**Folding camera quadcopter with remote**

**Who needs it and why**
- We supply boxed toys to retail chains that reopen every price each autumn.
- They want a folding camera quadcopter for beginners. It should film to the user's own phone and, with its remote, look like an adult's machine on the shelf.

**Volume and price**
- 200,000 sets a year.
- Aim: 14 US dollars a set, ex works, with room for next year's talks.

**Flight**
- 9 minutes of hover on one charge of a removable 3.7 V pack, at no more than 19 W.
- Holds its place indoors without the pilot's help.
- Forward view set by hand from level to at least 40° down.
- Control to 80 m, live picture to 30 m.

**Size and mass**
- Ready to fly: within 320 x 320 mm, blades included.
- Stowed: aircraft in a case pocket of 180 x 150 x 55 mm, remote in one of 180 x 60 x 75 mm.
- Aircraft at most 160 g; whole set with cells at most 300 g.

**Must work with**
- Phones up to 75 mm wide, held at the remote.
- AAA cells (IEC 60086 R03) in the remote.
- Clip-on rotor guards, sold separately and designed later; the aircraft must offer places for them.

**Use and rules**
- Dry rooms and calm days outdoors. Expect crashes into furniture and 1 m drops onto a wooden floor.
- EN 71 and EN 62115: replaceable cells only reachable with a tool, and no bare lithium cell within reach.
- The user changes the pack by hand and a propeller with a small screwdriver.

**Who makes it**
- A toy factory with its own tool room, moulding, painting, printing and assembly. Its regular suppliers cover castings, turned and sintered parts, sheet metal, springs, rubber, textiles, circuit boards, motors and battery packs.

The designer's answer:

**Nine minutes from one cell**

Hover time rules everything else, so I start with power. I plan for a 140 g aircraft, which is 0.34 N a rotor. Ideal hover power falls in proportion to rotor diameter. A 135 mm rotor sweeps 0.0143 m² and needs √(0.34³ / (2 × 1.2 × 0.0143)) = 1.1 W of ideal power. Small blades waste more than half, so I allow 2.4 W at the shaft. At 5,000 rpm that is 4.6 mN m.

The simple alternative is a 75 mm propeller straight on the motor shaft. It needs 135/75 = 1.8 times the power, and nine minutes become five. At the other limit, the 320 mm square would take 152 mm rotors with 15 mm between discs, but their folded blades would nearly fill the 180 mm pocket. I stay at 135 mm. The rotor centres lie 151 mm apart across and 150 mm along.

Brushless motors would be the better drive, but each needs a three-phase driver where a brushed motor needs one transistor. The price aim decides for four brushed coreless motors, 8.5 x 20 mm, and a moulded gear pair. Eleven teeth drive 69 at module 0.3, which gives 6.27 to 1 on 12 mm centres. At 1.3 A the motor gives 0.84 mN m; times 6.27 and 0.9 efficiency, the rotor gets 4.7 mN m.

Hover takes about 3.0 V × 1.3 A × 4 = 15.6 W, and the electronics 1.7 W, so 19 W leaves a little for losses. A 900 mAh cell holds 3.33 Wh; using 86% of it at 19 W gives 9 minutes.

Full throttle is less comfortable. The motor runs at 48,000 rpm unloaded and stalls at about 8 A. On that line, at 3.7 V less 0.04 V in the cut-out described below, the rotor settles near 5,850 rpm and 1.8 A, and lifts (5.85/5)² = 1.4 times the weight. It reaches 6,250 rpm only on a freshly charged cell.

A blocked motor must not draw its 8 A, because the arm's plug is rated at 2 A. Each motor therefore has a current shunt, and the controller trims it to 2 A.

The stop key works through radio and firmware. With nothing else, a hung controller could leave the rotors turning against a child's hand. So one transistor feeds all four motors, and a timer of its own holds it closed for only 0.1 s after each pulse from the controller's main loop. At the stop key the controller ends the pulses; when it hangs, they end by themselves. The transistor has 6 mΩ, which at full throttle costs 0.006 × 7.2 = 0.04 V.

**Four arms on one level**

Open, the craft is 286 mm square, so the arms must fold. Folding the rear pair under the front pair is the obvious layout. But a pod is 15.6 mm deep, and the craft already stands 49 mm high; together they break the 55 mm pocket.

I keep all four arms on one level, with vertical pivots at x ±42 and y ±51.5. The front arms turn 130° rearward, then the rear arms turn 108° forward and lie outside them. Folded pods pass with 1.1 mm between their walls. With the blades turned along the body, the package is about 158 x 135 x 49 mm.

Flight loads at the fold are small. A lift of 0.54 N at 41 mm gives 22 N mm, or 3.7 N at each end of the root's 6 mm long bore. Drops and moulding set the walls: 1.2 mm in the hull and 1.9 to 2.3 mm in stubs and beams.

Each arm turns on a 6 mm post. The pivot screw draws the upper shell onto the post's end, so it never clamps the arm. The ends of the stub's opening are the stops. A moulded tongue in the arm's cover clicks into grooves at both ends of travel. It presses with about 8 N at 6.6 mm radius on a 50° ramp. With friction of 0.35 that holds 8 × tan 69° × 6.6 = about 140 mN m, against at most 7.5 mN m of rotor drag. The tongue stays bent by 0.15 mm when seated, which takes the rattle out of the joint.

**A rotor that a child can replace**

The rotor shaft is 1.5 mm hardened stainless 420 in two small ball bearings. Its head bears the lift on the lower one. At 800,000 a year I head it from wire and grind the journals; turning each from bar would waste metal and time. The acetal wheel is pressed on until the floor of its bore meets the shaft's end, which sets 0.25 mm of end play without a gauge.

The wheel's sleeve drives the propeller through two flats. One screw holds the propeller, left-handed on the clockwise rotors so that drag tightens it, and a push-on cap hides it. Propellers are polypropylene, which bends where a stiffer plastic would snap on a table leg.

**Pack, cameras and leads**

The pouch cell sits in a cemented case, so nobody touches the bare cell. The pack slides in from the tail and latches. Thumb ribs on the latch release it and give a grip for pulling.

A second, downward camera lets the craft see the floor and hold its place. The nose camera sits in a barrel on two trunnions, and O-rings hold any angle from level to 45° down. Control has its own radio, because a phone's Wi-Fi link would tie it to the picture's shorter range.

Two motor leads and two lamp leads run inside each arm, pass the pivot with slack and plug into the flight board.

**A remote that folds round a phone**

The pocket is 60 mm deep, so nothing that holds a phone can stay out. Two grips swing out from under the sticks, each with a sprung jaw of 46 mm travel. A coil spring of about 20 N clicks them open and shut.

The grips hang low enough for the jaw's hook to stand 10.4 mm above its pad, which suits phones up to 10 mm thick. Hung 3 mm higher, they would leave 7.4 mm, and a thicker phone with square edges would be squeezed there but not held down. The hook's underside slopes at 60°, so it still reaches down to phones of about 5 mm.

The two folding antennas are dummies. They give the look the shops want, and the working aerial is a wire inside. The AAA cells lie behind a door with two screws. A lost screw would leave the cells open to a child, so each is driven through a nylon ring that lies in a recess behind the door. The ring stays on the thread, and at 3.4 mm across it can't follow through the door's 2 mm hole. A screw turned out lifts its end of the door by about 4 mm, and the door bends that far.

**Making it**

At this volume all housings are injection moulded in ABS, parted at their seams, with 0.5 to 2° of draft on most walls. Window edges lean 3° where the mould halves shut on each other. Cell contacts and the grips' washers are stamped from strip. Motors, bearings, switches, stick units, cameras and connectors are bought.

**Order of assembly**

Each arm is built alone: bearings, shaft, washer and wheel, then the motor with its pinion from below, then the cover. The lower shell takes the battery header, the video board with both cameras, and the flight board. The arms drop on their posts and are plugged in. The upper shell closes over them with four screws from above and four from below. Propellers and pack come last. The same eight screws open the body for repair. The remote is built in its upturned top shell: keys, board and antennas, then the bottom shell with its contacts, and last the grips, cells, screw rings and door.

**Check against the brief**

- Hover 9 minutes, at most 19 W, 3.7 V: voltage met, time and power not shown. The sum gives 9.0 minutes with nothing to spare, on an estimated mass and blade loss; hover power and the cell's usable charge have to be measured before release.
- Holding its place: to be tested.
- View 40° down: met, 45°.
- Control 80 m, picture 30 m: to be tested.
- Flying size 320 mm: met, 286 mm.
- Aircraft pocket: met at 158 x 135 x 49 mm, but only if the user turns the blades along the body.
- Remote pocket: met as drawn, 156 x 50 x 70 mm with grips and antennas folded, if the user swivels both antennas by about 13° so that they pass each other.
- Mass 160 g and 300 g: estimates are 140 g and 260 g, to be weighed.
- Phones to 75 mm: met in width, about 80 mm; square-edged ones over 10.4 mm thick are squeezed but not held down; the hold on thick ones is to be tested.
- AAA cells: met; two R03 cells of at most 10.5 x 44.5 mm lie in a bay 22 mm wide, with 47.9 − 44.5 = 3.4 mm left for each spring.
- Guards: slots are in the pods' rims; the guards themselves are still to be designed.
- 1 m drop, crashes into furniture, calm days outdoors: to be tested.
- Toy rules: the remote's door needs a tool, its screws are captive and the lithium cell is enclosed. The rest is to be tested, and with it the rings' hold on the screws.
- Pack by hand, propeller by screwdriver: met.
- 14 dollars: not costed; parts, moulding and assembly have to be priced before release.

Two weak spots stay open. Brushes wear out, so the motors' life at hover current has to be measured. The thrust reserve is thin on a half-empty cell; if lift measured there is too little for steady control, the aircraft must get lighter.

To the buyer: door screws and motor cut-out protect children, so nothing is released before both are tested, the cut-out with a controller hung on purpose.

design.py (build123d, millimetres) builds the pieces and their assembly, and ends with product, the parts list, where each made piece names the folder of its shop programs. Part 1 of 3:

FILE: design.py
"""Folding toy camera quadcopter, nose toward +y, and its remote."""

import functools
import math

from build123d import *


# ---------------------------------------------------------------- moulding and fits
WALL = 1.2
RIB = 1.0
DRAFT = 1.0
RIB_DRAFT = 0.5
SHUT_OFF_DRAFT = 3  # edges of windows, where cavity and core shut on each other
COVE, ROOT_COVE, WEB_COVE = 0.75, 0.5, 0.3  # inside corners: of the remote's walls; of thinner walls, ribs and bosses; of the hull's webs and the grips' posts
GATE_ROOM = 0.6  # for a gate's vestige
PLAY = 0.2
PRESS, LIGHT_PRESS = 0.04, 0.02
CRUSH_RIB, RIB_PRESS, BEARING_PRESS = 0.4, 0.09, 0.06  # width of crush ribs; interference on them and on knurls
CORD, SQUEEZED = 1, 0.8  # O-rings that give friction, and the gap they lie in
KEY_PLAY = 0.2  # free travel of a key before it meets its switch
LEAD_IN = 0.3
# Tapping screws: thread, length, head across, head height
SMALL_SCREW = (1.4, 4.5, 2.7, 1.16)
SHELL_SCREW = (1.7, 6, 3.2, 1.41)
REMOTE_SCREW = (2.2, 8, 4.2, 1.83)

# ---------------------------------------------------------------- aircraft: axes
FOLD_X, FOLD_Y = 42, 51.5
ARM_ANGLE = 35
ARM_LENGTH = 41
FRONT_FOLD, REAR_FOLD = 130, 108  # folded, the rear pod lies outside the front one
# Name, side, end, fold, angle of the propeller at rest
CORNERS = [("front right", 1, 1, FRONT_FOLD, -28.5), ("front left", -1, 1, FRONT_FOLD, 29),
           ("rear left", -1, -1, REAR_FOLD, -29), ("rear right", 1, -1, REAR_FOLD, 29)]
FLIGHT_TURNS = 9

# ---------------------------------------------------------------- aircraft: shells
SEAM = 17.5
BELLY = 8
FLOOR = BELLY + WALL
TAIL, TAIL_RAKE = -69.7, 3
CROWN = 0.7
# y, half width at the seam, half width of the crown, top, half width of the belly, belly
HULL = [(-73, 14.9, 14, 30, 14, BELLY), (-66, 17.9, 14.4, 31.4, 14.8, BELLY), (-58, 20.5, 14.5, 32.5, 16, BELLY),
        (-48, 22.6, 14.6, 33.4, 17.3, BELLY), (-36, 23.6, 14.7, 34, 18, BELLY), (-22, 23.6, 14.8, 34.3, 18, BELLY),
        (-7, 23.5, 14.9, 34.3, 18, BELLY), (8, 23.4, 15, 34.2, 18, BELLY), (22, 23.3, 15.1, 33.9, 18, BELLY),
        (34, 23.1, 15.3, 33.3, 17.8, BELLY), (43, 22.6, 15.5, 32.4, 17.2, 8.1), (50, 21.6, 15.3, 31.2, 16.2, 8.6),
        (55, 19.9, 14.4, 30, 14.7, 9.4), (58.6, 17, 12.5, 28.7, 12.5, 10.4), (61, 12.9, 9.5, 27.4, 9.5, 11.4),
        (62.4, 8.2, 6, 26.4, 6, 12.2), (63, 3.4, 2.4, 25.8, 2.4, 12.7)]
STUB_TOP, STUB_RADIUS, STUB_ROOT, STUB_FLARE = 26, 8.6, -34, 0.9
STUB_STOP = -4.5
STUB_WALL, STUB_ROOF = 1.9, 2.3
STUB_LINE = (-4.7, 1.3, 13, 0.6)  # place, width, length, depth
CHEEK = 2.6
PIVOT = 6
BUTTON_Y, BUTTON, BUTTON_NECK, BUTTON_ROOT, BUTTON_GAP = -37.3, 8.6, 3.6, -30.8, 0.55
BUTTON_UNDERSIDE, BUTTON_PLAY = (33.17, 32.95), 0.15  # the tongue is 1 thick from its root to the button's middle
BODY_SCREWS = [(x, y) for x in (-18.6, 18.6) for y in (-16.5, 17.5)]
SPIGOT, BOSS = 0.6, 3.9
BELLY_VENTS = [(x, 39.5) for x in (-9, -6, -3, 0, 3, 6, 9)]

# ---------------------------------------------------------------- aircraft: arms and drives
ARM_LOW = SEAM + PLAY
ARM_SEAM = ARM_LOW + WALL
ARM_TOP = 23.5
ARM_WALL, BEAM_WALL, BEAM_ROOF = 1.1, 1.9, 2.3
PIVOT_SCREW_SEAT = STUB_TOP - 1.5
ARM_HALF, ARM_TAPER = 7.9, 0.05
ROOT_RADIUS, ROOT_OPEN = 7.2, 5
BEAM_ROUND, LOBE_BLEND = 0.6, 1.5
POD_RADIUS, POD_TOP, POD_LOW, LOBE_RADIUS = 13.3, 30, 14.4, 5.7
DECK_LOW, DECK = 24.5, 25.6
GUARD_SLOTS = [(-22, 5), (22, 5), (-60, 1.6), (60, 1.6)]  # angle, width
AIR_HOLES, AIR_HOLE, AIR_HOLE_RADIUS = (-130, -50, 50, 130), 3.2, 7.6  # the downwash cools the motor
MODULE, PINION_TEETH, WHEEL_TEETH, SHIFT, DEDENDUM = 0.3, 11, 69, 0.3, 1.4
PINION_THINNING, WHEEL_THINNING = 0.025, 0.075  # together the backlash
RATIO = WHEEL_TEETH / PINION_TEETH
MOTOR_X = ARM_LENGTH - MODULE * (PINION_TEETH + WHEEL_TEETH) / 2
MOTOR, MOTOR_LENGTH, MOTOR_SHAFT, MOTOR_SHAFT_LENGTH = 8.5, 20, 1.2, 5  # 8520 coreless can
MOTOR_RATED, MOTOR_PEAK, MESH_EFFICIENCY = 0.00084, 0.00133, 0.9  # N m at 1.3 A and at the 2 A to which the flight board limits it
TOP_RPM = 6250
MOTOR_LOW = DECK_LOW - MOTOR_LENGTH
BEARING_BORE, BEARING_RACE, BEARING, BEARING_WIDTH = 1.5, 2.5, 4, 2  # 681X-ZZ
TOWER_LOW = 18
BEARING_LEVELS = (TOWER_LOW, DECK - BEARING_WIDTH)
WASHER, END_PLAY = 0.3, 0.25
SHAFT_HEAD, SHAFT_HEAD_HEIGHT, SHAFT_KNURL, SHAFT_STEP, SHAFT_TOP = 2.4, 0.6, 1.4, 26, 36
PINION_LOW, PINION_WIDTH = 25.9, 3.2
WHEEL_LOW, WHEEL_WIDTH, WHEEL_WEB, WHEEL_RIM = 26.4, 2.4, 1.2, 8.9
WHEEL_HOLES, WHEEL_HOLE, WHEEL_HOLE_RADIUS = 6, 2.6, 5.7
WHEEL_NOSE, WHEEL_NOSE_LOW = 3.2, DECK + WASHER + END_PLAY
SLEEVE, DRIVE, DRIVE_FLATS = 4.6, 3.8, 3
COVER_START, COVER_SCREW_X = 9.4, 17.8
POD_SCREWS = [(ARM_LENGTH, y) for y in (-7.4, 7.4)]
DISH_FLOOR = POD_LOW + ARM_WALL
FOOT_TOP, FOOT_SOLE = (19.8, 38, 12.6), (21, 37, 11.8)  # from, to, width
FOOT_VENTS, VENT_LOW, VENT_HIGH = (26.5, 30), 8, 15
FOOT_RIBS, FOOT_SEAT = 3, 7.6  # they centre the motor's lower end
# Fold detent: presses with 2 N when seated and 8 N on the cheek, and holds about 140 mN m
TONGUE_ROOT, TONGUE_TIP, TONGUE_WIDTH, TONGUE, TONGUE_END = 16, 5.4, 8, 1.5, 1
DETENT_RADIUS, DETENT_LENGTH, DETENT_DEPTH, DETENT_PRELOAD, DETENT_LAND, DETENT_RAMP = 6.6, 2, 0.5, 0.15, 0.6, 50
LAMP, LAMP_X, LAMP_SEAT, LENS, LENS_FLANGE = 3, 47.8, POD_LOW + 3.5, 5.2, 6.6

# ---------------------------------------------------------------- aircraft: propellers
PROP_RADIUS, PROP_LEVEL, TIP_ROUND = 67.5, 39.6, 3.2
# Radius, chord in plan, blade angle, thickness
BLADE = [(2, 6.2, 24, 2), (8, 9.3, 26, 1.7), (14, 13.4, 25, 1.4), (20, 16, 22, 1.3), (26, 16.2, 19.3, 1.25), (32, 15.5, 17.2, 1.2),
         (38, 14.6, 15.5, 1.2), (44, 13.7, 14.1, 1.2), (50, 12.8, 12.9, 1.2), (56, 11.9, 11.8, 1.15), (62, 11, 10.9, 1.15), (68, 10.1, 10, 1.15)]
BLADE_EDGE, CAMBER = 0.75, 0.05
HUB, HUB_LOW, HUB_TOP, HUB_FLOOR = 9.2, 36.6, 42.6, 41.6
CAP_SEAT, CAP_SEAT_HEIGHT = 6.2, 2
CAP, CAP_TOP = 8.6, 49

# ---------------------------------------------------------------- aircraft: battery, boards and cameras
BATTERY_HALF, BATTERY_FRONT, BATTERY_LOW, BATTERY_SEAM, BATTERY_WALL = 14.1, 12, 9.5, 19.5, 1.1
BATTERY_TOP = BATTERY_SEAM + BATTERY_WALL
BATTERY_BULGE, BATTERY_CORNER, BATTERY_HEEL, BATTERY_HEEL_LENGTH = 0.7, 1.6, 28, 8
BATTERY_NOSE, FIN_START, FIN_LEVEL, FIN_END, BAY_RAMP = 0.55, -61, -50, -45, 30  # lead-ins: chamfer of the pack, and the fins over it
CELL_WIDTH, CELL_LENGTH, CELL_HEIGHT, CELL_FRONT, CELL_ROOM = 25, 51, 8, 4, 1  # 802548 with its protection board; the case leaves it about 1 each way to swell
LATCH_ROOT, LATCH_END, LATCH_WIDTH, BARB_Y, BARB_LOW = -49, -64, 20, -63, 8.4
LATCH_PLAY, LATCH_STOP, LATCH_LIFT = 0.4, -61.5, 5  # room behind the barbs, place of its stop, degrees
THUMB_RIBS, THUMB_HALF, THUMB_NOTCH = [(-56.5, 7), (-59.5, 6), (-62.5, 4.5)], 6.6, 7  # place and lower edge; half widths of the ribs and of their notch
CONTACT_PITCH, CONTACT_NOSE, CONTACT_HALF, CONTACT_BACK, HEADER_HALF, HEADER_BACK = 3, 4.8, 6, 6.5, 6.5, 17.2
BAY_RIBS = (-56, -44, -36, -29, 8)
CHEEK_RIBS = (24, 28, 36, 44)
BOARD = 1.0
FLIGHT_LOW, FLIGHT_HALF, FLIGHT_FRONT, FLIGHT_WAIST, FLIGHT_TAIL_HALF, FLIGHT_REAR = 23.5, 16, 4, -29.5, 13, -44
FLIGHT_TOP = FLIGHT_LOW + BOARD
FLIGHT_SCREWS = [(x, y) for x in (-17.6, 17.6) for y in (-25, -8)]
SWITCH_Y = -39.2
ARM_SOCKETS = [(10, FLIGHT_FRONT, 0), (-10, FLIGHT_FRONT, 0), (-FLIGHT_TAIL_HALF, -36.5, 90), (FLIGHT_TAIL_HALF, -36.5, -90)]  # mouth, turn
SOCKET_WIDTH, SOCKET_DEPTH, SOCKET_HEIGHT, SOCKET_PITCH, PLUG_OUT = 9.9, 7.6, 4.8, 2, 2.2  # JST PH, 4 ways, side entry
BATTERY_PADS = [(-2.1, 1), (2.1, 1)]
AERIAL_PAD = (-14.3, -20)
FLIGHT_LINK, VIDEO_LINK, LINK_HEIGHT = (4.6, -8.4), (4.6, 24.3), 4.25  # JST SH, 4 ways, top entry
VIDEO_LOW, VIDEO_HALF, VIDEO_REAR, VIDEO_FRONT = 15.6, 17.5, 21.5, 45.5
VIDEO_TOP = VIDEO_LOW + BOARD
VIDEO_SCREWS = [(-14.3, 24.7), (14.3, 42.3)]
VIDEO_MODULE, VIDEO_AERIAL = (-7.6, 35), (-13.7, 30.5)
DOWN_CAMERA_Y = 25
FRONT_SOCKET, DOWN_SOCKET = (-0.9, VIDEO_FRONT - 0.5), (0, 30.1)  # mouths of the flat-cable sockets
CAMERA, CAMERA_BASE, CAMERA_LENS, CAMERA_LENS_LENGTH = 8.5, 3, 7, 3.5
FLOW, FLOW_BASE, FLOW_LENS, FLOW_LENS_LENGTH = 6.5, 2.5, 5.5, 4.5  # the downward camera
TILT_Y, TILT, BARREL, BARREL_HALF, TRUNNION, CRADLE = 55.5, 45, 13, 7, 3, 1.4
LUG_X, LUG_REACH, LUG, LUG_STOP = 5.8, 6.8, 2, 1.4  # square stop lugs on the barrel; the front stop stands so far ahead of its axis
NOSE_WINDOW_TOP = 22.6
# 6 x 6 x 5 tact switch
TACT, TACT_BODY, TACT_HEIGHT, TACT_PLUNGER, TACT_TRAVEL = 6, 3.6, 5, 3.4, 0.25

# ---------------------------------------------------------------- remote
REMOTE_AT = (-3.7, -203.6, 0)
REMOTE_WALL, REMOTE_DRAFT = 1.5, 2
REMOTE_LOW, REMOTE_SEAM, REMOTE_TOP = 26.5, 39.3, 47
REMOTE_HALF, REMOTE_END, REMOTE_BLEND = 18.8, 20.5, 15
TOP_ROUND, BOTTOM_ROUND = 5, 2.5
STICK_X, STICK_LEVEL, STICK_TILT = 56.7, 43.5, 25
BULGE, WINDOW, WINDOW_ROUND = 15.4, 19.4, 7
DOME, DOME_RIM, STEM, STEM_PIN, STEM_PIN_HEIGHT = 13.5, 76, 5.2, 3.6, 2.5
LEVER, LEVER_TOP, YOKE = 3, 12, 5
KNOB, KNOB_LOW, KNOB_CROWN, KNOB_TOP, KNOB_TEETH = 8.4, 18.5, 25, 26, 12
SHOULDER = [(38.5, 10), (72.3, 10), (70, 22), (41.5, 22), (38.5, 17)]
SHOULDER_FACE, SHOULDER_TOP = SHOULDER[2][1], 46
SHOULDER_KEYS = (-63, -48.2, 48.2, 63)
SHOULDER_KEY, SHOULDER_KEY_HEIGHT, SHOULDER_KEY_OUT = 10, 4, 1.6
SHOULDER_LEVEL = REMOTE_SEAM + 0.1 + SHOULDER_KEY_HEIGHT / 2
KEY_FLANGE, ANGLED_HEIGHT = 0.9, 4.5
KEY_LIP = 0.5  # of a shoulder key's flange, which stays below the cove of the roof
KEEPER_PLAY, KEY_RAMP = 0.8, 35  # a shoulder key lies loose before its keepers, until its switch ramps it forward
SHOULDER_KEY_BACK = SHOULDER_FACE - REMOTE_WALL - KEY_PLAY - KEY_FLANGE - 0.08
ANGLED_BACK = SHOULDER_KEY_BACK - ANGLED_HEIGHT
FACE_KEYS = [(x, y) for x in (-34.2, 34.2) for y in (7.4, -7.4)]
FACE_KEY, FACE_KEY_FLANGE, FACE_KEY_TOP = 6.2, 7.8, 48.2
FACE_KEY_LOW = REMOTE_TOP - REMOTE_WALL - KEY_PLAY - KEY_FLANGE
SOUND_SLOTS = (22, 24.6, 27.2, 29.8, 32.4)  # in the back wall, for the buzzer
FRONT_RIBS, FRONT_RIB_PITCH, FRONT_RIB_OUT, FRONT_RIB_LENGTH = 20, 2.2, 0.45, 7
LAMP_HOLES, LAMP_HOLE = [(0, 15.4), (0, -15.4)], 1.2
REMOTE_BOARD, REMOTE_BOARD_LOW = 1.6, 37
REMOTE_BOARD_TOP = REMOTE_BOARD_LOW + REMOTE_BOARD
LEG_ROOM = 2.5  # under the board, for the legs of its switches
SHOULDER_LOW, DOOR_BOSS_TOP = REMOTE_BOARD_LOW - LEG_ROOM - REMOTE_WALL, REMOTE_BOARD_LOW - LEG_ROOM
REMOTE_SCREWS = [(-43, -12), (43, -12), (-21, 13.4), (21, 13.4)]
BOARD_PINS = [(x, -13.8) for x in (-38.2, 38.2)]
BOARD_POSTS = [(x, y) for x in (-68, 68) for y in (-7, 7)]
REMOTE_PADS, REMOTE_AERIAL_PAD = [(28.6, -11.6), (28.6, -14.8)], (-41.8, 9)
AAA, AAA_LENGTH, AAA_PIP, CELL_PITCH = 10.3, 44.3, 0.8, 11  # IEC 60086 R03, with its shortest pip
BOX_X, BOX_Y, BOX_HALF, BOX_WALL, BOX_ROOF = -3.5, -3.2, 24.8, 1.2, 39
CELL_LEVEL = 33.5
CONTACT, CONTACT_WIDTH, CONTACT_HEIGHT, CONTACT_TAB, CONTACT_FOLD = 0.4, 9, 10.4, 2, 2
DIMPLE, DIMPLE_HEIGHT = 1.2, 0.9  # meets a cell's pip 0.3 behind the ribs, or centres a spring
CELL_SPRING, CELL_SPRING_WIRE = 4, 0.45
CELL_SPRING_LENGTH = 2 * (BOX_HALF - CONTACT) - DIMPLE_HEIGHT - AAA_LENGTH
DOOR_HALF, DOOR_WIDTH = 31.8, 24
DOOR_SCREWS = [(BOX_X + x, BOX_Y) for x in (-28.6, 28.6)]
DOOR_PAD, DOOR_PAD_TOP, DOOR_SCREW_SEAT = 5.4, REMOTE_LOW + 2.5, REMOTE_LOW + 1.45
DOOR_RING, DOOR_RING_THICKNESS = 3.4, 0.6  # grips the thread behind the door, and so keeps the screw in it
DOOR_RING_ROOF = DOOR_PAD_TOP + DOOR_RING_THICKNESS + PLAY
SLIDE_SWITCH, SLIDE_TRAVEL, SLIDE_BODY, SLIDE_HANDLE = (-11, 13.2), 2, 3.5, 8  # SS12D00G8
ANTENNA_X, ANTENNA_Y, ANTENNA_LENGTH, ANTENNA_WIDTH = 28.4, 23.6, 51, 10
ANTENNA_EAR, ANTENNA_PIN, ANTENNA_TIP = 2.7, 1.5, (-0.3, 2.3)
ANTENNA_HEEL = [(1.7, -2.1), (5.1, 2.2)]
OPEN_STOP, FOLDED_STOP, FORK_LIP, STOP_PLAY = 4.2, 3, 1, 0.02  # from the pin: the swivel's shoulder and ledge, and the face that lands on the ledge
SWIVEL_NECK, SWIVEL_COLLAR, SWIVEL_FLANGE, SWIVEL_TONGUE = 4.5, 7.4, 6.4, 4
SWIVEL_SEAT, FORK_HALF = REMOTE_HALF - 1.05, SWIVEL_TONGUE / 2 + 0.1  # faces that the friction rings bear on
GRIP_X, GRIP_Y, GRIP_HALF, GRIP_MOUTH = 59.5, -2, 18.7, -50
GRIP_SEAM, GRIP_TOP, GRIP_TOP_ROUND, GRIP_LOW_ROUND = 8, 14, 3, 6.5
GRIP_BOSS, GRIP_BLEND = 28, 1.5
GRIP_POST, GRIP_POST_END, GRIP_SLEEVE = 6.5, 15.2, 8.9
GRIP_LUG, GRIP_LUG_RADIUS, GRIP_LUG_ARC, GRIP_OVERRUN = 3, 9.5, 18, 1  # the lugs stop a degree past each click
GRIP_LUG_HEIGHT, GRIP_RIB_HEIGHT = 1.8, 4.5  # the ribs cross over each grip's post
GRIP_DETENT, GRIP_DETENT_FROM, GRIP_DETENT_TO = 0.5, 7.5, 10.7  # height and radii of the ridges, which hold about 450 mN m
GRIP_DROP = GRIP_DETENT + 0.3  # until the sleeve meets the washer
GRIP_SPRING, GRIP_SPRING_WIRE, GRIP_SPRING_LENGTH = 11.4, 1, REMOTE_LOW - REMOTE_WALL - GRIP_POST_END
GRIP_WASHER, GRIP_WASHER_THICKNESS = 12, 0.8
GRIP_SCREWS = [(x, -22) for x in (-12.8, 12.8)]
PHONE_RIBS, PHONE_RIB_FRONT, PHONE_RIB_BACK, PHONE_RIB_LOW = (STICK_X - 3.5, STICK_X + 3.5), -15.9, -19.2, 18  # the fixed jaw
JAW_COLLAR, JAW_PLATE, JAW_BULGE, JAW_LIP, JAW_TRAVEL = 3.5, 2.6, 2.5, REMOTE_LOW - 0.5, 46  # takes phones to 82 wide and 10 thick
JAW_TONGUE, JAW_TONGUE_LENGTH, JAW_PAD, JAW_PAD_HEIGHT = 22, 4.5, 16, 0.6
JAW_LIP_FOOT, JAW_LIP_HALF, JAW_HOOK, JAW_HOOK_NOSE = 13, 9, 3, 1
SLIDER_HALF, SLIDER_WIDE, SLIDER_END, SLIDER_BAR = 7, 9, 14, 2
SLIDER_LOW, SLIDER_TOP = GRIP_SEAM, GRIP_TOP - REMOTE_WALL - 0.3
GUIDE, GUIDE_SEAT = 4, GRIP_MOUTH + 3  # the rod in the jaw's spring, and the post that its head bears on
JAW_SPRING, JAW_SPRING_WIRE, JAW_SPRING_SEAT = 6.5, 0.45, GUIDE_SEAT + WALL
JAW_SPRING_LENGTH = SLIDER_END - SLIDER_BAR - JAW_SPRING_SEAT
JAW_SPRING_LEVEL = SLIDER_TOP - JAW_SPRING / 2

CUT = Mode.SUBTRACT
SIDES = (-1, 1)
ON_BASE = (Align.CENTER, Align.CENTER, Align.MIN)


# ================================================================ features
def slope(angle):
    return math.tan(math.radians(angle))


def polar(radius, angle):
    return radius * math.cos(math.radians(angle)), radius * math.sin(math.radians(angle))


def rectangle(x0, x1, y0, y1, radius=0):
    with BuildSketch() as sketch:
        with Locations(((x0 + x1) / 2, (y0 + y1) / 2)):
            Rectangle(abs(x1 - x0), abs(y1 - y0))
        if radius:
            fillet(sketch.vertices(), radius)
    return sketch.sketch


def polygon(points, radius=0):
    with BuildSketch() as sketch:
        with BuildLine():
            Polyline(*points, close=True)
        make_face()
        if radius:
            fillet(sketch.vertices(), radius)
    return sketch.sketch


def prism(outline, z0, z1, angle=DRAFT, edge=0):
    """The outline, true to size at z0, drawn to z1 with draft; edge rounds that end."""
    way = 1 if z1 > z0 else -1
    with BuildPart() as solid:
        extrude(Pos(0, 0, z0) * outline, abs(z1 - z0), dir=(0, 0, way))
        if angle:
            draft(solid.faces().sort_by(Axis.Z)[1:-1], Plane((0, 0, z0), z_dir=(0, 0, way)), angle)
        if edge:
            fillet(solid.faces().sort_by(Axis.Z)[-1 if way > 0 else 0].edges(), edge)
    return solid.part


def block(x0, x1, y0, y1, z0, z1, angle=0, mode=Mode.ADD):
    """A rib, pad or pocket, true to size at z0."""
    add(prism(rectangle(x0, x1, y0, y1), z0, z1, angle), mode=mode)


def post(across, z0, z1, spots=((0, 0),), angle=0, mode=Mode.ADD):
    """Round posts or holes, true to size at z0; draft narrows them toward z1."""
    height = abs(z1 - z0)
    radii = [across / 2, across / 2 - height * slope(angle)][::1 if z1 > z0 else -1]
    with Locations(*[(x, y, min(z0, z1)) for x, y in spots]):
        if angle:
            Cone(*radii, height, align=ON_BASE, mode=mode)
        else:
            Cylinder(across / 2, height, align=ON_BASE, mode=mode)


def bore(across, z0, z1, spots=((0, 0),), angle=0, lead=LEAD_IN):
    """Holes with a lead-in at their mouth, z0."""
    post(across, z0, z1, spots, angle, CUT)
    post(across + 2 * lead, z0, z0 + math.copysign(lead + 0.1, z1 - z0), spots, 45, CUT)


def ribbed_bore(across, z0, z1, spot=(0, 0), ribs=6, lead=LEAD_IN, press=RIB_PRESS):
    """A seat with play round its pin, and crush ribs that grip it; the mouth is at z0."""
    with BuildSketch() as seat:
        Circle((across + PLAY) / 2)
        with PolarLocations(across / 2, ribs):
            Rectangle(RIB, CRUSH_RIB, mode=CUT)
        Circle((across - press) / 2)
    add(prism(Pos(*spot) * seat.sketch, z0, z1, 0), mode=CUT)
    if lead:
        post(across + 2 * lead, z0, z0 + math.copysign(lead + 0.1, z1 - z0), [spot], 45, CUT)


def roots(part, z, way):
    """The edges at height z from which walls, ribs and bosses rise (1) or hang (-1) off a flat face."""
    flats = [face for face in part.faces().filter_by(GeomType.PLANE) if abs(face.center().Z - z) < 0.01 and way * face.normal_at().Z > 0.999]
    walls = [face for face in part.faces() if way * ((face.bounding_box().max if way > 0 else face.bounding_box().min).Z - z) > 0.1]
    feet = {edge for face in walls for edge in face.edges()}
    return ShapeList(edge for face in flats for edge in face.edges() if edge in feet)


def rooted_rib(x0, x1, y0, y1, top, floor):
    """A rib, true to size at its top, with a cove all round its root, on a strip of the floor."""
    with BuildPart() as rib:
        block(min(x0, x1) - COVE, max(x0, x1) + COVE, y0 - COVE, y1 + COVE, floor, floor - PLAY)
        block(x0, x1, y0, y1, top, floor, -RIB_DRAFT)
        fillet(roots(rib.part, floor, 1), ROOT_COVE)
    return rib.part


def pilot_depth(screw, clamped):
    """Half a millimetre past the tip of a screw that passes through so much."""
    return screw[1] - clamped + 0.5


def pilot(screw):
    return round(0.8 * screw[0], 2)


def clearance(screw):
    return screw[0] + 0.3


def turned(profile, mode=Mode.ADD):
    """A profile of (radius, z), revolved about z."""
    revolve(Plane.XZ * polygon(profile), Axis.Z, mode=mode)


def across_x(profile, x0, x1, mode=Mode.ADD):
    """A sketch of (y, z), drawn from x0 to x1."""
    extrude(Plane.YZ.offset(x0) * profile, abs(x1 - x0), dir=(x1 - x0, 0, 0), mode=mode)


def along_y(profile, y0, y1, mode=Mode.ADD):
    """A sketch of (x, z), drawn from y0 to y1."""
    extrude(Plane.XZ.offset(-y0) * profile, abs(y1 - y0), dir=(0, y1 - y0, 0), mode=mode)


def disc(across, x=0, y=0):
    with BuildSketch() as sketch:
        with Locations((x, y)):
            Circle(across / 2)
    return sketch.sketch


def ridge(base, crest, x0, x1, land=DETENT_LAND):
    """A detent's ridge or groove along x, with a ramp to each side."""
    half = land / 2 + abs(crest - base) / slope(DETENT_RAMP)
    with BuildPart() as solid:
        across_x(polygon([(-land / 2, crest), (land / 2, crest), (half, base), (-half, base)]), x0, x1)
    return solid.part


def screw_wells(screw, spots, seat, outside):
    """Room for screw heads and the driver, from their seat down past the outside."""
    with BuildPart() as wells:
        post(screw[2] + 0.4, seat, outside - 1, spots, -DRAFT)
    return wells.part


# ================================================================ aircraft: shells
def fold_place(corner):
    _, side, end, _, _ = corner
    x, y = polar(1, ARM_ANGLE)
    return Location((side * FOLD_X, end * FOLD_Y, 0), (0, 0, math.degrees(math.atan2(end * y, side * x))))


def hand(corner):
    """1 for an A arm, which folds clockwise and carries a propeller that runs anticlockwise; -1 for a B arm."""
    return corner[1] * corner[2]


PIVOTS = [(c[1] * FOLD_X, c[2] * FOLD_Y) for c in CORNERS]
POST_SEAT = ARM_TOP + PLAY - SPIGOT


def hull_section(y, half, flat, peak, base, sag):
    """Half shell across y: side and shoulder in one curve, then a crease and the crown."""
    edge = peak - sag
    rise, step = edge - SEAM, half - flat
    side = [(half, base), (half - 0.2 - 0.03 * step, SEAM + 0.68 * rise), (half - 0.3 - 0.07 * step, SEAM + 0.82 * rise), (flat, edge)]
    with BuildSketch(Plane.XZ.offset(-y)) as section:
        with BuildLine():
            Bezier(*side)
            Bezier((flat, edge), (0, peak + sag), (-flat, edge))
            Bezier(*[(-x, z) for x, z in side[::-1]])
            Line((-half, base), (half, base))
        make_face()
    return section.sketch


@functools.cache
def hull(side, inset=0):
    """The body above (1) or below (-1) the seam; with inset, the room inside, which runs past the seam."""
    sections = []
    for k, (y, half, crown, top, keel, belly) in enumerate(HULL):
        before, after = HULL[max(k - 1, 0)], HULL[min(k + 1, len(HULL) - 1)]
        normal = Vector(after[0] - before[0], before[1] - after[1]).normalized()
        flat, peak, sag = (crown, top, CROWN * (crown / 15) ** 2) if side > 0 else (keel, belly, 0)
        sections.append(hull_section(y - inset * normal.Y, half - inset * normal.X, flat - 0.45 * inset * normal.X,
                                     peak - side * inset, SEAM - side * inset, sag))
    if side > 0:
        tail = Plane((0, TAIL + inset, SEAM), z_dir=(0, 1, -slope(DRAFT)))
    else:
        tail = Plane((0, TAIL - (0.5 if inset == WALL else 0), SEAM), z_dir=(0, SEAM - BELLY, TAIL_RAKE))
    with BuildPart() as body:
        loft(sections)
        split(bisect_by=tail)
    return body.part


def stub_outline(inset=0):
    end, root = STUB_RADIUS - inset, STUB_RADIUS + STUB_FLARE - inset
    x, y = polar(end, 90 - math.degrees(math.asin(STUB_FLARE / -STUB_ROOT)))
    with BuildSketch() as outline:
        with BuildLine():
            Polyline((x, y), (STUB_ROOT, root), (STUB_ROOT, -root), (x, -y))
            ThreePointArc((x, -y), (end, 0), (x, y))
        make_face()
    return outline.sketch


def upper_body(inset=0):
    """Upper hull with its four stubs, whose walls are the thicker."""
    share = inset / WALL
    with BuildPart() as body:
        add(hull(1, inset))
        stub = prism(stub_outline(share * STUB_WALL), SEAM - inset / 2, STUB_TOP - share * STUB_ROOF, DRAFT, 0 if inset else 0.9)
        with Locations(*map(fold_place, CORNERS)):
            add(stub)
    return body.part


def arm_half(x):
    return ARM_HALF - ARM_TAPER * x


def arm_opening(corner):
    """What the arm sweeps of its stub's walls; their two ends are its stops."""
    cos, sin = polar(1, corner[3])
    x = (STUB_RADIUS + 0.4 - ARM_HALF * cos) / (sin - ARM_TAPER * cos)
    end, out = round(x * cos - arm_half(x) * sin, 1), STUB_RADIUS + 3
    points = [(STUB_STOP, out), (STUB_STOP, 0), (end, 0), (end, -out), (out, -out), (out, out)]
    return fold_place(corner) * prism(polygon([(u, v * hand(corner)) for u, v in points]), ARM_TOP + PLAY, SEAM - 1, -SHUT_OFF_DRAFT)


def tail_opening():
    return prism(rectangle(-BATTERY_HALF - PLAY, BATTERY_HALF + PLAY, TAIL - 3, TAIL + 3), BATTERY_HEEL + PLAY, SEAM - 1, -SHUT_OFF_DRAFT)


def nose_window(side):
    half = BARREL_HALF + PLAY
    if side > 0:
        return prism(rectangle(-half, half, TILT_Y + 2, TILT_Y + 10), NOSE_WINDOW_TOP, SEAM - 1, -SHUT_OFF_DRAFT)
    return prism(rectangle(-half, half, TILT_Y - 3, TILT_Y + 10), BELLY - 0.1, SEAM + 1, -SHUT_OFF_DRAFT)


def cradles(z1, mode):
    """Two webs from the seam to z1 that carry the camera's trunnions."""
    for side in SIDES:
        inner = BARREL_HALF + SQUEEZED
        block(side * inner, side * (inner + CRADLE), TILT_Y - 3.5, TILT_Y + 3.5, SEAM, z1, -RIB_DRAFT, mode)


def trunnion_seats():
    across_x(disc(TRUNNION + PLAY, TILT_Y, SEAM), -BARREL_HALF - 3, BARREL_HALF + 3, CUT)


def pivot_screw_recesses():
    with BuildPart() as recesses:
        post(SHELL_SCREW[2] + 0.3, PIVOT_SCREW_SEAT, STUB_TOP + 1, PIVOTS, -DRAFT)
    return recesses.part


def button_slot():
    """Keyhole slot that frees the power button as a tongue."""
    with BuildSketch() as slot:
        for grow, mode in ((BUTTON_GAP, Mode.ADD), (0, CUT)):
            add(disc(BUTTON + 2 * grow, 0, BUTTON_Y), mode=mode)
            add(rectangle(-BUTTON_NECK / 2 - grow, BUTTON_NECK / 2 + grow, BUTTON_Y, BUTTON_ROOT), mode=mode)
        with Locations(*[(side * (BUTTON_NECK + BUTTON_GAP) / 2, BUTTON_ROOT) for side in SIDES]):
            Circle(BUTTON_GAP / 2)
    return slot.sketch


@functools.cache
def make_upper_shell():
    above = 36
    line_x, line_width, line_length, line_depth = STUB_LINE
    fin, (root_level, button_level) = BATTERY_TOP + PLAY, BUTTON_UNDERSIDE
    stop_level = SEAM + (LUG_REACH - 0.04) / math.cos(math.radians(TILT)) - LUG_STOP * slope(TILT)
    with BuildPart() as room:
        add(upper_body(WALL))
        post(BOSS, SEAM - 2, above, BODY_SCREWS, -RIB_DRAFT, CUT)
        for corner in CORNERS:
            with Locations(fold_place(corner)):
                block(STUB_STOP - 5, STUB_STOP + 1, 6.3 * hand(corner), 9 * hand(corner), SEAM - 1, STUB_TOP, -RIB_DRAFT, CUT)
        # Fins that keep the battery and its header down; the rear ones ramp it into its bay
        block(-RIB / 2, RIB / 2, FLIGHT_FRONT + 3, HEADER_BACK, fin, above, -RIB_DRAFT, CUT)
        for side in SIDES:
            block(side * 9.5, side * (9.5 + RIB), FIN_START, FIN_END, fin, above, -RIB_DRAFT, CUT)
        across_x(polygon([(FIN_LEVEL, fin), (FIN_START - 0.5, fin + (FIN_LEVEL - FIN_START + 0.5) * slope(BAY_RAMP)), (FIN_START - 0.5, fin)]), -11, 11)
        # Relief and pin under the button, camera cradles and the camera's stops
        across_x(polygon([(BUTTON_ROOT + 3, root_level - 0.6), (BUTTON_ROOT + 1, root_level), (BUTTON_Y, button_level), (BUTTON_Y - 1, button_level - 0.6)]),
                 -BUTTON / 2 - BUTTON_GAP - 0.5, BUTTON / 2 + BUTTON_GAP + 0.5)
        post(2, FLIGHT_TOP + TACT_HEIGHT + BUTTON_PLAY, above, [(0, SWITCH_Y)], -DRAFT, CUT)
        cradles(above, CUT)
        for x in (-LUG_X, LUG_X):
            block(x - WALL / 2, x + WALL / 2, TILT_Y - LUG_REACH - 3, TILT_Y - LUG_REACH - 0.02, SEAM + 4.5, above, -RIB_DRAFT, CUT)
            block(x - WALL / 2, x + WALL / 2, TILT_Y + LUG_STOP, TILT_Y + LUG_STOP + 1.5, stop_level, above, -RIB_DRAFT, CUT)
    with BuildPart() as shell:
        add(upper_body())
        add(room.part, mode=CUT)
        add([*map(arm_opening, CORNERS), tail_opening(), nose_window(1), pivot_screw_recesses()], mode=CUT)
        trunnion_seats()
        post(BOSS, SEAM, SEAM - SPIGOT, BODY_SCREWS, 10)
        post(BOSS, ARM_TOP + PLAY, POST_SEAT, PIVOTS, 10)
        bore(pilot(SHELL_SCREW), SEAM - SPIGOT, SEAM + 8, BODY_SCREWS, RIB_DRAFT)
        post(clearance(SHELL_SCREW), POST_SEAT, STUB_TOP, PIVOTS, mode=CUT)
        with Locations(*map(fold_place, CORNERS)):
            block(line_x - line_width / 2, line_x + line_width / 2, -line_length / 2, line_length / 2, STUB_TOP - line_depth, STUB_TOP, mode=CUT)
        add(prism(button_slot(), 32, above, 0), mode=CUT)
    return shell.part


BODY_SCREW_SEAT = SEAM - SPIGOT - WALL


@functools.cache
def make_lower_shell():
    below, bay, rim = BELLY - 1, BATTERY_HALF + PLAY, SEAM - 1
    sill = TAIL + TAIL_RAKE
    with BuildPart() as room:
        add(hull(-1, WALL))
        post(6, SEAM, below, BODY_SCREWS, -DRAFT, CUT)
        post(3.4, SEAM + 2, below, FLIGHT_SCREWS, -RIB_DRAFT, CUT)
        post(3.4, VIDEO_LOW, below, VIDEO_SCREWS, -RIB_DRAFT, CUT)
        for side in SIDES:
            # Webs that guide the battery and tie the posts to the wall
            for y in (*BAY_RIBS, BODY_SCREWS[0][1], *[spot[1] for spot in FLIGHT_SCREWS[:2]]):
                block(side * (bay + 0.1), side * 25, y - RIB / 2, y + RIB / 2, rim, below, -RIB_DRAFT, CUT)
            # Webs that carry the front cheeks down to the floor
            for y in CHEEK_RIBS:
                block(side * (VIDEO_HALF + 0.5), side * 25, y - WALL / 2, y + WALL / 2, rim, below, -RIB_DRAFT, CUT)
            for x, y in BODY_SCREWS[2:]:
                block(side * x, side * 25, y - 2, y + 2, rim, below, -RIB_DRAFT, CUT)
        # Walls round the battery header, and coves where they, the webs and the posts meet the hull
        block(-HEADER_HALF - 1.3, HEADER_HALF + 1.3, BATTERY_FRONT + 0.07, HEADER_BACK + 1.3, rim, below, -RIB_DRAFT, CUT)
        skin, others = ([edge for face in room.faces().filter_by(GeomType.BSPLINE, reverse=flag) for edge in face.edges()] for flag in (False, True))
        fillet([edge for edge in skin if edge in others and edge.bounding_box().min.Z < rim - 0.1 and BAY_RIBS[0] - 4 < edge.center().Y < CHEEK_RIBS[-1] + 4], WEB_COVE)
        # Rails under the battery
        for side in SIDES:
            block(side * 11.6, side * (11.6 + RIB), sill, BATTERY_FRONT, below, BATTERY_LOW, mode=CUT)
        cradles(below, CUT)
        # Ramp up the sill and the rails
        foot_of_ramp = FLOOR - BATTERY_NOSE
        ramp = [(sill - 1, foot_of_ramp), (sill - 0.1, foot_of_ramp), (sill - 0.1 + (BATTERY_LOW - foot_of_ramp) / slope(BAY_RAMP), BATTERY_LOW), (sill - 1, BATTERY_LOW)]
        across_x(polygon(ramp), 0.5 - BATTERY_HALF, BATTERY_HALF - 0.5)
    with BuildPart() as shell:
        add(hull(-1))
        cheek = prism(stub_outline(), SEAM, SEAM - CHEEK, 3, 0.8)
        with Locations(*map(fold_place, CORNERS)):
            add(cheek)
        add(room.part, mode=CUT)
        add([nose_window(-1), screw_wells(SHELL_SCREW, BODY_SCREWS, BODY_SCREW_SEAT, BELLY)], mode=CUT)
        trunnion_seats()
        post(BOSS + PLAY, SEAM, SEAM - SPIGOT, BODY_SCREWS, 10, CUT)
        post(clearance(SHELL_SCREW), BODY_SCREW_SEAT, SEAM, BODY_SCREWS, mode=CUT)
        post(3.4 + 4 * slope(RIB_DRAFT), SEAM, FLIGHT_LOW, FLIGHT_SCREWS, RIB_DRAFT)
        bore(pilot(SMALL_SCREW), FLIGHT_LOW, FLIGHT_LOW - pilot_depth(SMALL_SCREW, BOARD), FLIGHT_SCREWS, RIB_DRAFT, 0.2)
        bore(pilot(SMALL_SCREW), VIDEO_LOW, VIDEO_LOW - pilot_depth(SMALL_SCREW, BOARD), VIDEO_SCREWS, RIB_DRAFT, 0.2)
        # Fold posts, onto which the pivot screws draw the upper shell's spigots, and the detent's grooves
        post(PIVOT, SEAM, ARM_TOP - 0.2, PIVOTS, RIB_DRAFT)
        post(PIVOT - 0.1, ARM_TOP - 0.2, ARM_TOP + PLAY, PIVOTS, 35)
        post(BOSS + PLAY, ARM_TOP + PLAY, POST_SEAT, PIVOTS, 10, CUT)
        # Coves where the thrust bends cheeks and posts
        fillet(roots(shell.part, SEAM - CHEEK, -1), ROOT_COVE)
        fillet(roots(shell.part, SEAM, 1).filter_by(lambda edge: abs(edge.center().X) > FOLD_X - PIVOT), ROOT_COVE)
        bore(pilot(SHELL_SCREW), POST_SEAT, SEAM - 0.5, PIVOTS, RIB_DRAFT)
        # The grooves are deeper and narrower than the ridge, which so seats on both flanks
        groove = ridge(ARM_LOW, SEAM - DETENT_DEPTH - 0.1, DETENT_RADIUS - DETENT_LENGTH / 2 - 0.3, DETENT_RADIUS + DETENT_LENGTH / 2 + 0.3,
                       DETENT_LAND - 0.2 / slope(DETENT_RAMP))
        with Locations(*[fold_place(c) * Rot(0, 0, angle) for c in CORNERS for angle in (0, -hand(c) * c[3])]):
            add(groove, mode=CUT)
        block(-HEADER_HALF - 0.1, HEADER_HALF + 0.1, BATTERY_FRONT + 1.1, HEADER_BACK + 0.1, BATTERY_LOW, SEAM, -RIB_DRAFT, CUT)
        block(-CONTACT_NOSE - PLAY, CONTACT_NOSE + PLAY, BATTERY_FRONT - 1, BATTERY_FRONT + 2, BATTERY_LOW, SEAM, -RIB_DRAFT, CUT)
        # Eye of the downward camera, windows for the latch's barbs, notch for its thumb ribs, and vents under the video board
        bore(FLOW_LENS + 0.6, FLOOR + 0.1, below, [(0, DOWN_CAMERA_Y)], lead=LEAD_IN + 0.1)
        block(-LATCH_WIDTH / 2 - 0.6, LATCH_WIDTH / 2 + 0.6, BARB_Y - LATCH_PLAY, BARB_Y + 6, below, BATTERY_LOW + 1, mode=CUT)
        add(prism(rectangle(-THUMB_NOTCH, THUMB_NOTCH, TAIL, THUMB_RIBS[0][0] + 3.5, 2), below, BATTERY_LOW + 1, 0), mode=CUT)
        vent = prism(rectangle(-0.7, 0.7, -4, 4, 0.6), below, FLOOR + 1, 0)
        with Locations(*BELLY_VENTS):
            add(vent, mode=CUT)
    return shell.part


# ================================================================ aircraft: arms
def beam_outline(start, inset=0):
    return polygon([(x, side * (arm_half(x) - inset)) for x, side in ((start, -1), (ARM_LENGTH, -1), (ARM_LENGTH, 1), (start, 1))])


def lobe_blend():
    """The cove between the beam's top and the motor's lobe."""
    wall = LOBE_RADIUS - 0.15
    with BuildPart() as cove:
        with BuildSketch(Plane((MOTOR_X, 0, ARM_TOP), x_dir=(1, 0, 0), z_dir=(0, -1, 0))):
            add(rectangle(0, wall + LOBE_BLEND, -0.3, LOBE_BLEND))
            add(disc(2 * LOBE_BLEND, wall + LOBE_BLEND, LOBE_BLEND), mode=CUT)
        revolve(axis=Axis((MOTOR_X, 0, 0), (0, 0, 1)))
        add(prism(beam_outline(0, BEAM_ROUND + 0.1), ARM_TOP - 1, POD_TOP), mode=Mode.INTERSECT)
    return cove.part


def arm_body(inset=0):
    """Beam and pod of an A arm; with inset, the room under them, where the beam's walls are the thicker."""
    low, share = ARM_SEAM - inset, inset / ARM_WALL
    with BuildSketch() as beam:
        add(beam_outline(-ROOT_RADIUS - 1 if inset else STUB_STOP + 0.05, share * BEAM_WALL))
        if not inset:
            add(polygon([(ROOT_OPEN, -arm_half(ROOT_OPEN)), (0, -ROOT_RADIUS), (0, 0), (-9, 0), (-9, -9), (ROOT_OPEN, -9)]), mode=CUT)
            Circle(ROOT_RADIUS - 0.01)
    with BuildPart() as body:
        add(prism(beam.sketch, low, ARM_TOP - share * BEAM_ROOF))
        if not inset:
            fillet(body.faces().sort_by(Axis.Z)[-1].edges().sort_by(SortBy.LENGTH)[-2:], BEAM_ROUND)
        add(prism(disc(2 * (POD_RADIUS - inset), ARM_LENGTH), low, DECK - inset if inset else POD_TOP, DRAFT, 0 if inset else 0.5))
        if not inset:
            add([prism(disc(2 * LOBE_RADIUS, MOTOR_X), ARM_SEAM, POD_TOP, DRAFT, 0.5), lobe_blend()])
    return body.part


def arm_openings():
    """The root's open side, where the leads leave, and the slots that the guards clip into."""
    out = ROOT_RADIUS + 2
    with BuildPart() as openings:
        points = [(ROOT_OPEN, -out), (ROOT_OPEN, -4.6), (-4.6, -4.6), (-4.6, 6.1), (-out, 6.1), (-out, -out)]
        add(prism(polygon(points), ARM_TOP - BEAM_ROOF, ARM_SEAM - 0.5, -SHUT_OFF_DRAFT))
        for angle, width in GUARD_SLOTS:
            with Locations(Location((ARM_LENGTH, 0), angle)):
                block(POD_RADIUS - 2, POD_RADIUS + 1, -width / 2, width / 2, ARM_SEAM + 1.3, ARM_SEAM - 0.5, -SHUT_OFF_DRAFT)
    return openings.part


def gear_well():
    """The open top of the pod, round wheel and pinion."""
    with BuildPart() as well:
        post(2 * POD_RADIUS - 3.2, DECK, POD_TOP + 1, [(ARM_LENGTH, 0)], -DRAFT)
        post(2 * LOBE_RADIUS - 3, DECK, POD_TOP + 1, [(MOTOR_X, 0)], -DRAFT)
    return well.part


@functools.cache
def make_arm_a():
    rotor, motor, socket_low = [(ARM_LENGTH, 0)], [(MOTOR_X, 0)], ARM_SEAM + 0.6
    screws = [(COVER_SCREW_X, 0), *POD_SCREWS]
    with BuildPart() as arm:
        add(arm_body())
        add([arm_body(ARM_WALL), arm_openings()], mode=CUT)
        # Hub on the fold post, the ribs that tie it to the beam, and the land that the detent presses against the upper cheek
        block(-WALL / 2, WALL / 2, PIVOT / 2, ARM_HALF - 1, ARM_TOP - 0.5, ARM_SEAM, RIB_DRAFT)
        block(PIVOT / 2, COVER_SCREW_X, -WALL / 2, WALL / 2, ARM_TOP - 0.5, ARM_SEAM + 1.2, RIB_DRAFT)
        post(PIVOT + 2.5, ARM_TOP - 0.5, ARM_LOW, angle=RIB_DRAFT)
        post(2 * ROOT_RADIUS - 0.6, ARM_TOP, ARM_TOP + PLAY)
        bore(PIVOT + PLAY, ARM_LOW, ARM_TOP + 1, angle=RIB_DRAFT)
        # Motor socket, bearing tower and bosses for the cover
        post(2 * LOBE_RADIUS - 0.3, DECK_LOW + 0.5, socket_low, motor, DRAFT)
        block(MOTOR_X - 2.5, MOTOR_X + 1, -6, 6, ARM_TOP - 0.5, socket_low, DRAFT)
        block(MOTOR_X + 0.6, MOTOR_X + 2.5, -6.05, 6.05, DECK_LOW + 0.5, socket_low, DRAFT)
        post(BEARING + 2.4, DECK_LOW + 0.5, TOWER_LOW, rotor, DRAFT)
        post(3.6, DECK_LOW + 0.5, ARM_SEAM, POD_SCREWS, DRAFT)
        post(3.4, ARM_TOP - 0.5, ARM_SEAM, screws[:1], RIB_DRAFT)
        block(ARM_LENGTH - 0.7, ARM_LENGTH + 0.7, -POD_RADIUS + 0.7, POD_RADIUS - 0.7, DECK_LOW + 0.5, ARM_SEAM + 1.2, RIB_DRAFT)
        block(MOTOR_X, ARM_LENGTH, -0.7, 0.7, DECK_LOW + 0.5, ARM_SEAM + 1.2, RIB_DRAFT)
        # Post that keeps the lamp down, and its legs from turning
        block(LAMP_X + 0.28, LAMP_X + 0.28 + WALL, -1.5, 1.5, DECK_LOW + 0.5, LAMP_SEAT + 1.1, RIB_DRAFT)
        add(gear_well(), mode=CUT)
        # Coves under the beam's roof and on both sides of the deck
        for z, way in ((ARM_TOP - BEAM_ROOF, -1), (DECK_LOW, -1), (DECK, 1)):
            fillet(roots(arm.part, z, way).filter_by(lambda edge: edge.center().X > STUB_STOP + 1), ROOT_COVE)
        ribbed_bore(MOTOR, DECK_LOW - 2.8, DECK_LOW, *motor, lead=0)
        post(MOTOR + 0.45, socket_low, DECK_LOW - 2.8, motor, 3, CUT)
        post(AIR_HOLE, DECK_LOW, DECK, [(ARM_LENGTH + x, y) for x, y in (polar(AIR_HOLE_RADIUS, angle) for angle in AIR_HOLES)], mode=CUT)
        post(4.6, DECK_LOW, DECK, motor, mode=CUT)
        post(BEARING - 0.7, TOWER_LOW, DECK, rotor, RIB_DRAFT, CUT)
        for mouth, way in ((TOWER_LOW, 1), (DECK, -1)):
            ribbed_bore(BEARING, mouth, mouth + way * BEARING_WIDTH, *rotor, lead=0.2, press=BEARING_PRESS)
        bore(pilot(SMALL_SCREW), ARM_SEAM, ARM_SEAM + pilot_depth(SMALL_SCREW, WALL), screws, RIB_DRAFT, 0.2)
    return arm.part


def make_arm_b():
    with BuildPart() as arm:
        add(mirror(make_arm_a(), Plane.XZ, mode=Mode.PRIVATE))
    return arm.part

def foot(inset=0):
    """The cup round the motor, on which the aircraft stands."""
    with BuildPart() as cup:
        for z, (start, end, width) in ((inset, FOOT_SOLE), (ARM_LOW + 0.6 + inset, FOOT_TOP)):
            with BuildSketch(Plane.XY.offset(z)):
                with Locations(((start + end) / 2, 0)):
                    SlotOverall(end - start - 2 * inset, width - 2 * inset)
        loft(ruled=True)
        fillet(cup.faces().sort_by(Axis.Z)[0].edges(), 2.2 - inset)
    return cup.part


def foot_vents(side, reach=10):
    with BuildPart() as vents:
        for x in FOOT_VENTS:
            along_y(rectangle(x - 0.5, x + 0.5, VENT_LOW, VENT_HIGH, 0.4), side * 3, side * reach)
    return vents.part


@functools.cache
def make_arm_cover():
    screws, slot = [(COVER_SCREW_X, 0), *POD_SCREWS], TONGUE_WIDTH / 2
    with BuildSketch() as plate:
        add(beam_outline(COVER_START))
        Circle(COVER_START + 1.5, mode=CUT)
        add(rectangle(0, TONGUE_ROOT, -slot - 1, slot + 1), mode=CUT)
    with BuildSketch() as lip:
        add(disc(2 * (POD_RADIUS - ARM_WALL - 0.1), ARM_LENGTH))
        add(disc(2 * (POD_RADIUS - ARM_WALL - 0.1 - RIB), ARM_LENGTH), mode=CUT)
        add(rectangle(ARM_LENGTH - 5, ARM_LENGTH + 4, -POD_RADIUS, POD_RADIUS), mode=Mode.INTERSECT)
    with BuildPart() as hollow:
        add(foot(RIB))
        # Ribs that centre the motor's lower end and keep it in its socket
        rib = prism(rectangle(3, 9, -RIB / 2, RIB / 2), FOOT_SEAT, 0, -RIB_DRAFT)
        with Locations((MOTOR_X, 0)), PolarLocations(0, FOOT_RIBS):
            add(rib, mode=CUT)
    with BuildPart() as cover:
        add(prism(plate.sketch, ARM_SEAM, ARM_LOW, 0))
        add(prism(disc(2 * POD_RADIUS, ARM_LENGTH), ARM_SEAM, POD_LOW, 6, 2.4))
        # The detent's tongue tapers toward its ridge, which is drawn unbent: its preload deep in the groove
        along_y(polygon([(TONGUE_TIP, ARM_LOW), (TONGUE_ROOT, ARM_LOW), (TONGUE_ROOT, ARM_LOW + TONGUE), (TONGUE_TIP, ARM_LOW + TONGUE_END)]), -slot, slot)
        add(ridge(ARM_LOW, SEAM - DETENT_DEPTH - DETENT_PRELOAD, DETENT_RADIUS - DETENT_LENGTH / 2, DETENT_RADIUS + DETENT_LENGTH / 2))
        add([foot(), prism(lip.sketch, ARM_SEAM, ARM_SEAM + 1, 0)])
        post(2 * (POD_RADIUS - ARM_WALL - 0.1 - RIB), ARM_SEAM, DISH_FLOOR, [(ARM_LENGTH, 0)], 10, CUT)
        add(hollow.part, mode=CUT)
        bore(MOTOR - RIB_PRESS, FOOT_SEAT, MOTOR_LOW - 0.1, [(MOTOR_X, 0)], lead=0.5)
        # Cups for the pod screws
        post(5.2, POD_LOW + 0.5, ARM_SEAM, POD_SCREWS)
        add(screw_wells(SMALL_SCREW, POD_SCREWS, ARM_LOW, POD_LOW), mode=CUT)
        post(clearance(SMALL_SCREW), POD_LOW, ARM_SEAM, screws, mode=CUT)
        post(LENS + PLAY, POD_LOW - 1, DISH_FLOOR, [(LAMP_X, 0)], mode=CUT)
        add([foot_vents(side) for side in SIDES], mode=CUT)
    return cover.part


def make_lamp_lens():
    """Clear cap under the pod; the lamp's flange rests on its rim, and a post of the arm keeps both down"""
    centre, inner = POD_LOW + 0.5, (LAMP + PLAY) / 2
    with BuildPart() as lens:
        with BuildSketch(Plane.XZ):
            with BuildLine():
                Polyline((LENS / 2, centre), (LENS / 2, DISH_FLOOR), (LENS_FLANGE / 2, DISH_FLOOR), (LENS_FLANGE / 2, DISH_FLOOR + 1),
                         (LENS / 2 + 0.1, DISH_FLOOR + 1), (LENS / 2 + 0.1, LAMP_SEAT), (inner, LAMP_SEAT), (inner, centre))
                RadiusArc((inner, centre), (0, centre - inner), inner)
                Line((0, centre - inner), (0, centre - LENS / 2))
                RadiusArc((0, centre - LENS / 2), (LENS / 2, centre), -LENS / 2)
            make_face()
        revolve(axis=Axis.Z)
    return lens.part


# ================================================================ aircraft: drives
def gear_outline(teeth, shift, thinning):
    """Involute spur teeth of 20 degrees, one of them on +x."""
    pitch, pressure = MODULE * teeth / 2, math.radians(20)
    base, tip, root = pitch * math.cos(pressure), pitch + MODULE * (1 + shift), pitch - MODULE * (DEDENDUM - shift)

    def flank(radius, side):
        roll = math.acos(min(base / radius, 1))
        half = (math.pi / 2 + 2 * shift * math.tan(pressure) - thinning / MODULE) / teeth
        return polar(radius, side * math.degrees(half + math.tan(pressure) - pressure - math.tan(roll) + roll))

    start = max(base, root - 0.05)
    with BuildSketch() as tooth:
        with BuildLine():
            for side in SIDES:
                ThreePointArc(*[flank(radius, side) for radius in (start, (start + tip) / 2, tip)])
            Line(flank(tip, -1), flank(tip, 1))
            Polyline(flank(start, -1), flank(root - 0.2, -1), flank(root - 0.2, 1), flank(start, 1))
        make_face()
    with BuildSketch() as gear:
        Circle(root)
        with PolarLocations(0, teeth):
            add(tooth.sketch)
    return gear.sketch


def make_pinion():
    with BuildPart() as pinion:
        add(prism(gear_outline(PINION_TEETH, SHIFT, PINION_THINNING), PINION_LOW, PINION_LOW + PINION_WIDTH, 0))
        bore(MOTOR_SHAFT - PRESS, PINION_LOW, PINION_LOW + PINION_WIDTH, lead=0.15)
    return pinion.part


def drive_outline(grow=0):
    """Round with two flats: carries the torque from the wheel's sleeve to the propeller."""
    with BuildSketch() as outline:
        Circle(DRIVE / 2 + grow)
        Rectangle(2 * DRIVE, DRIVE_FLATS + 2 * grow, mode=Mode.INTERSECT)
    return outline.sketch


@functools.cache
def make_spur_wheel():
    top = WHEEL_LOW + WHEEL_WIDTH
    with BuildPart() as wheel:
        add(prism(gear_outline(WHEEL_TEETH, -SHIFT, WHEEL_THINNING), WHEEL_LOW, top, 0))
        post(2 * WHEEL_RIM, top, WHEEL_LOW + WHEEL_WEB, angle=5, mode=CUT)
        post(WHEEL_HOLE, WHEEL_LOW, top, [polar(WHEEL_HOLE_RADIUS, k * 360 / WHEEL_HOLES) for k in range(WHEEL_HOLES)], mode=CUT)
        post(SLEEVE + 0.2, WHEEL_LOW, HUB_LOW, angle=RIB_DRAFT)
        post(WHEEL_NOSE, WHEEL_LOW, WHEEL_NOSE_LOW)
        add(prism(drive_outline(), HUB_LOW, HUB_FLOOR, RIB_DRAFT))
        # The bore's floor stops the press on the shaft's end, and so sets the rotor's end play
        bore(SHAFT_KNURL - PRESS, WHEEL_NOSE_LOW, SHAFT_TOP, lead=0.15)
        bore(pilot(SMALL_SCREW), HUB_FLOOR, HUB_FLOOR - pilot_depth(SMALL_SCREW, HUB_TOP - HUB_FLOOR), lead=0.2)
    return wheel.part


def make_rotor_shaft():
    """Headed pin: the head takes the thrust on the lower bearing, the knurled end holds the wheel."""
    head, journal, knurl = SHAFT_HEAD / 2, BEARING_BORE / 2, SHAFT_KNURL / 2
    with BuildPart() as shaft:
        turned(shaft_profile(head, journal, knurl))
    return shaft.part


def shaft_profile(head, journal, knurl, top=SHAFT_TOP):
    low = TOWER_LOW - SHAFT_HEAD_HEIGHT
    return [(0, low), (head - 0.2, low), (head, low + 0.2), (head, TOWER_LOW), (journal, TOWER_LOW), (journal, SHAFT_STEP - 0.1),
            (knurl, SHAFT_STEP), (knurl, SHAFT_TOP - LEAD_IN), (knurl - 0.15, top), (0, top)]


def blade_line(station, way, along, lift=0):
    """A point of a blade's camber line as (y, z); along runs from -1 at the trailing edge to 1 at the leading edge."""
    _, chord, angle, _ = station
    return way * along * chord / 2, PROP_LEVEL + along * chord / 2 * slope(angle) + CAMBER * chord * (0.6 - along ** 2) + lift


def blade(way):
    with BuildPart() as solid:
        for station in BLADE:
            edge, thick = BLADE_EDGE / 2, station[3] / 2
            skins = [[blade_line(station, way, along, side * lift) for along, lift in ((-1, edge), (-0.6, 0.9 * thick), (0.1, thick), (0.7, 0.92 * thick), (1, edge))]
                     for side in SIDES]
            with BuildSketch(Plane.YZ.offset(station[0])):
                with BuildLine():
                    for skin in skins:
                        Spline(*skin)
                    Line(skins[0][0], skins[1][0])
                    Line(skins[0][-1], skins[1][-1])
                make_face()
        loft()
        tip = BLADE[-1][1] / 2 + 0.5
        with BuildSketch() as plan:
            add(polygon([(0, -16), (PROP_RADIUS, -tip), (PROP_RADIUS, tip), (0, 16)]))
            fillet(plan.vertices().group_by(Axis.X)[-1], TIP_ROUND + 1)
        add(prism(plan.sketch, PROP_LEVEL - 8, PROP_LEVEL + 8, 0), mode=Mode.INTERSECT)
    return solid.part


@functools.cache
def propeller(way):
    with BuildPart() as rotor:
        post(HUB, PROP_LEVEL, HUB_TOP, angle=DRAFT)
        post(HUB, PROP_LEVEL, HUB_LOW)
        one = blade(way)
        with PolarLocations(0, 2):
            add(one)
        # Seat of the cap, socket for the wheel's sleeve, and the screw's recess
        post(CAP_SEAT, HUB_TOP, HUB_TOP + CAP_SEAT_HEIGHT)
        chamfer(rotor.faces().sort_by(Axis.Z)[-1].edges(), LEAD_IN)
        add(prism(drive_outline(0.05), HUB_LOW, HUB_FLOOR, RIB_DRAFT), mode=CUT)
        post(SMALL_SCREW[2] + 0.7, HUB_TOP, CAP_TOP, mode=CUT)
        post(clearance(SMALL_SCREW), HUB_FLOOR, HUB_TOP, mode=CUT)
    return rotor.part


def make_propeller_a():
    return propeller(1)


def make_propeller_b():
    return propeller(-1)


def make_hub_cap():
    with BuildPart() as cap:
        add(prism(disc(CAP), HUB_TOP, CAP_TOP, 2, 3.9))
        add(prism(disc(CAP_SEAT - 0.3), HUB_TOP, CAP_TOP - WALL, 0, 2.8), mode=CUT)
        ribbed_bore(CAP_SEAT, HUB_TOP, HUB_TOP + CAP_SEAT_HEIGHT + PLAY, ribs=12, lead=0.2)
    return cap.part
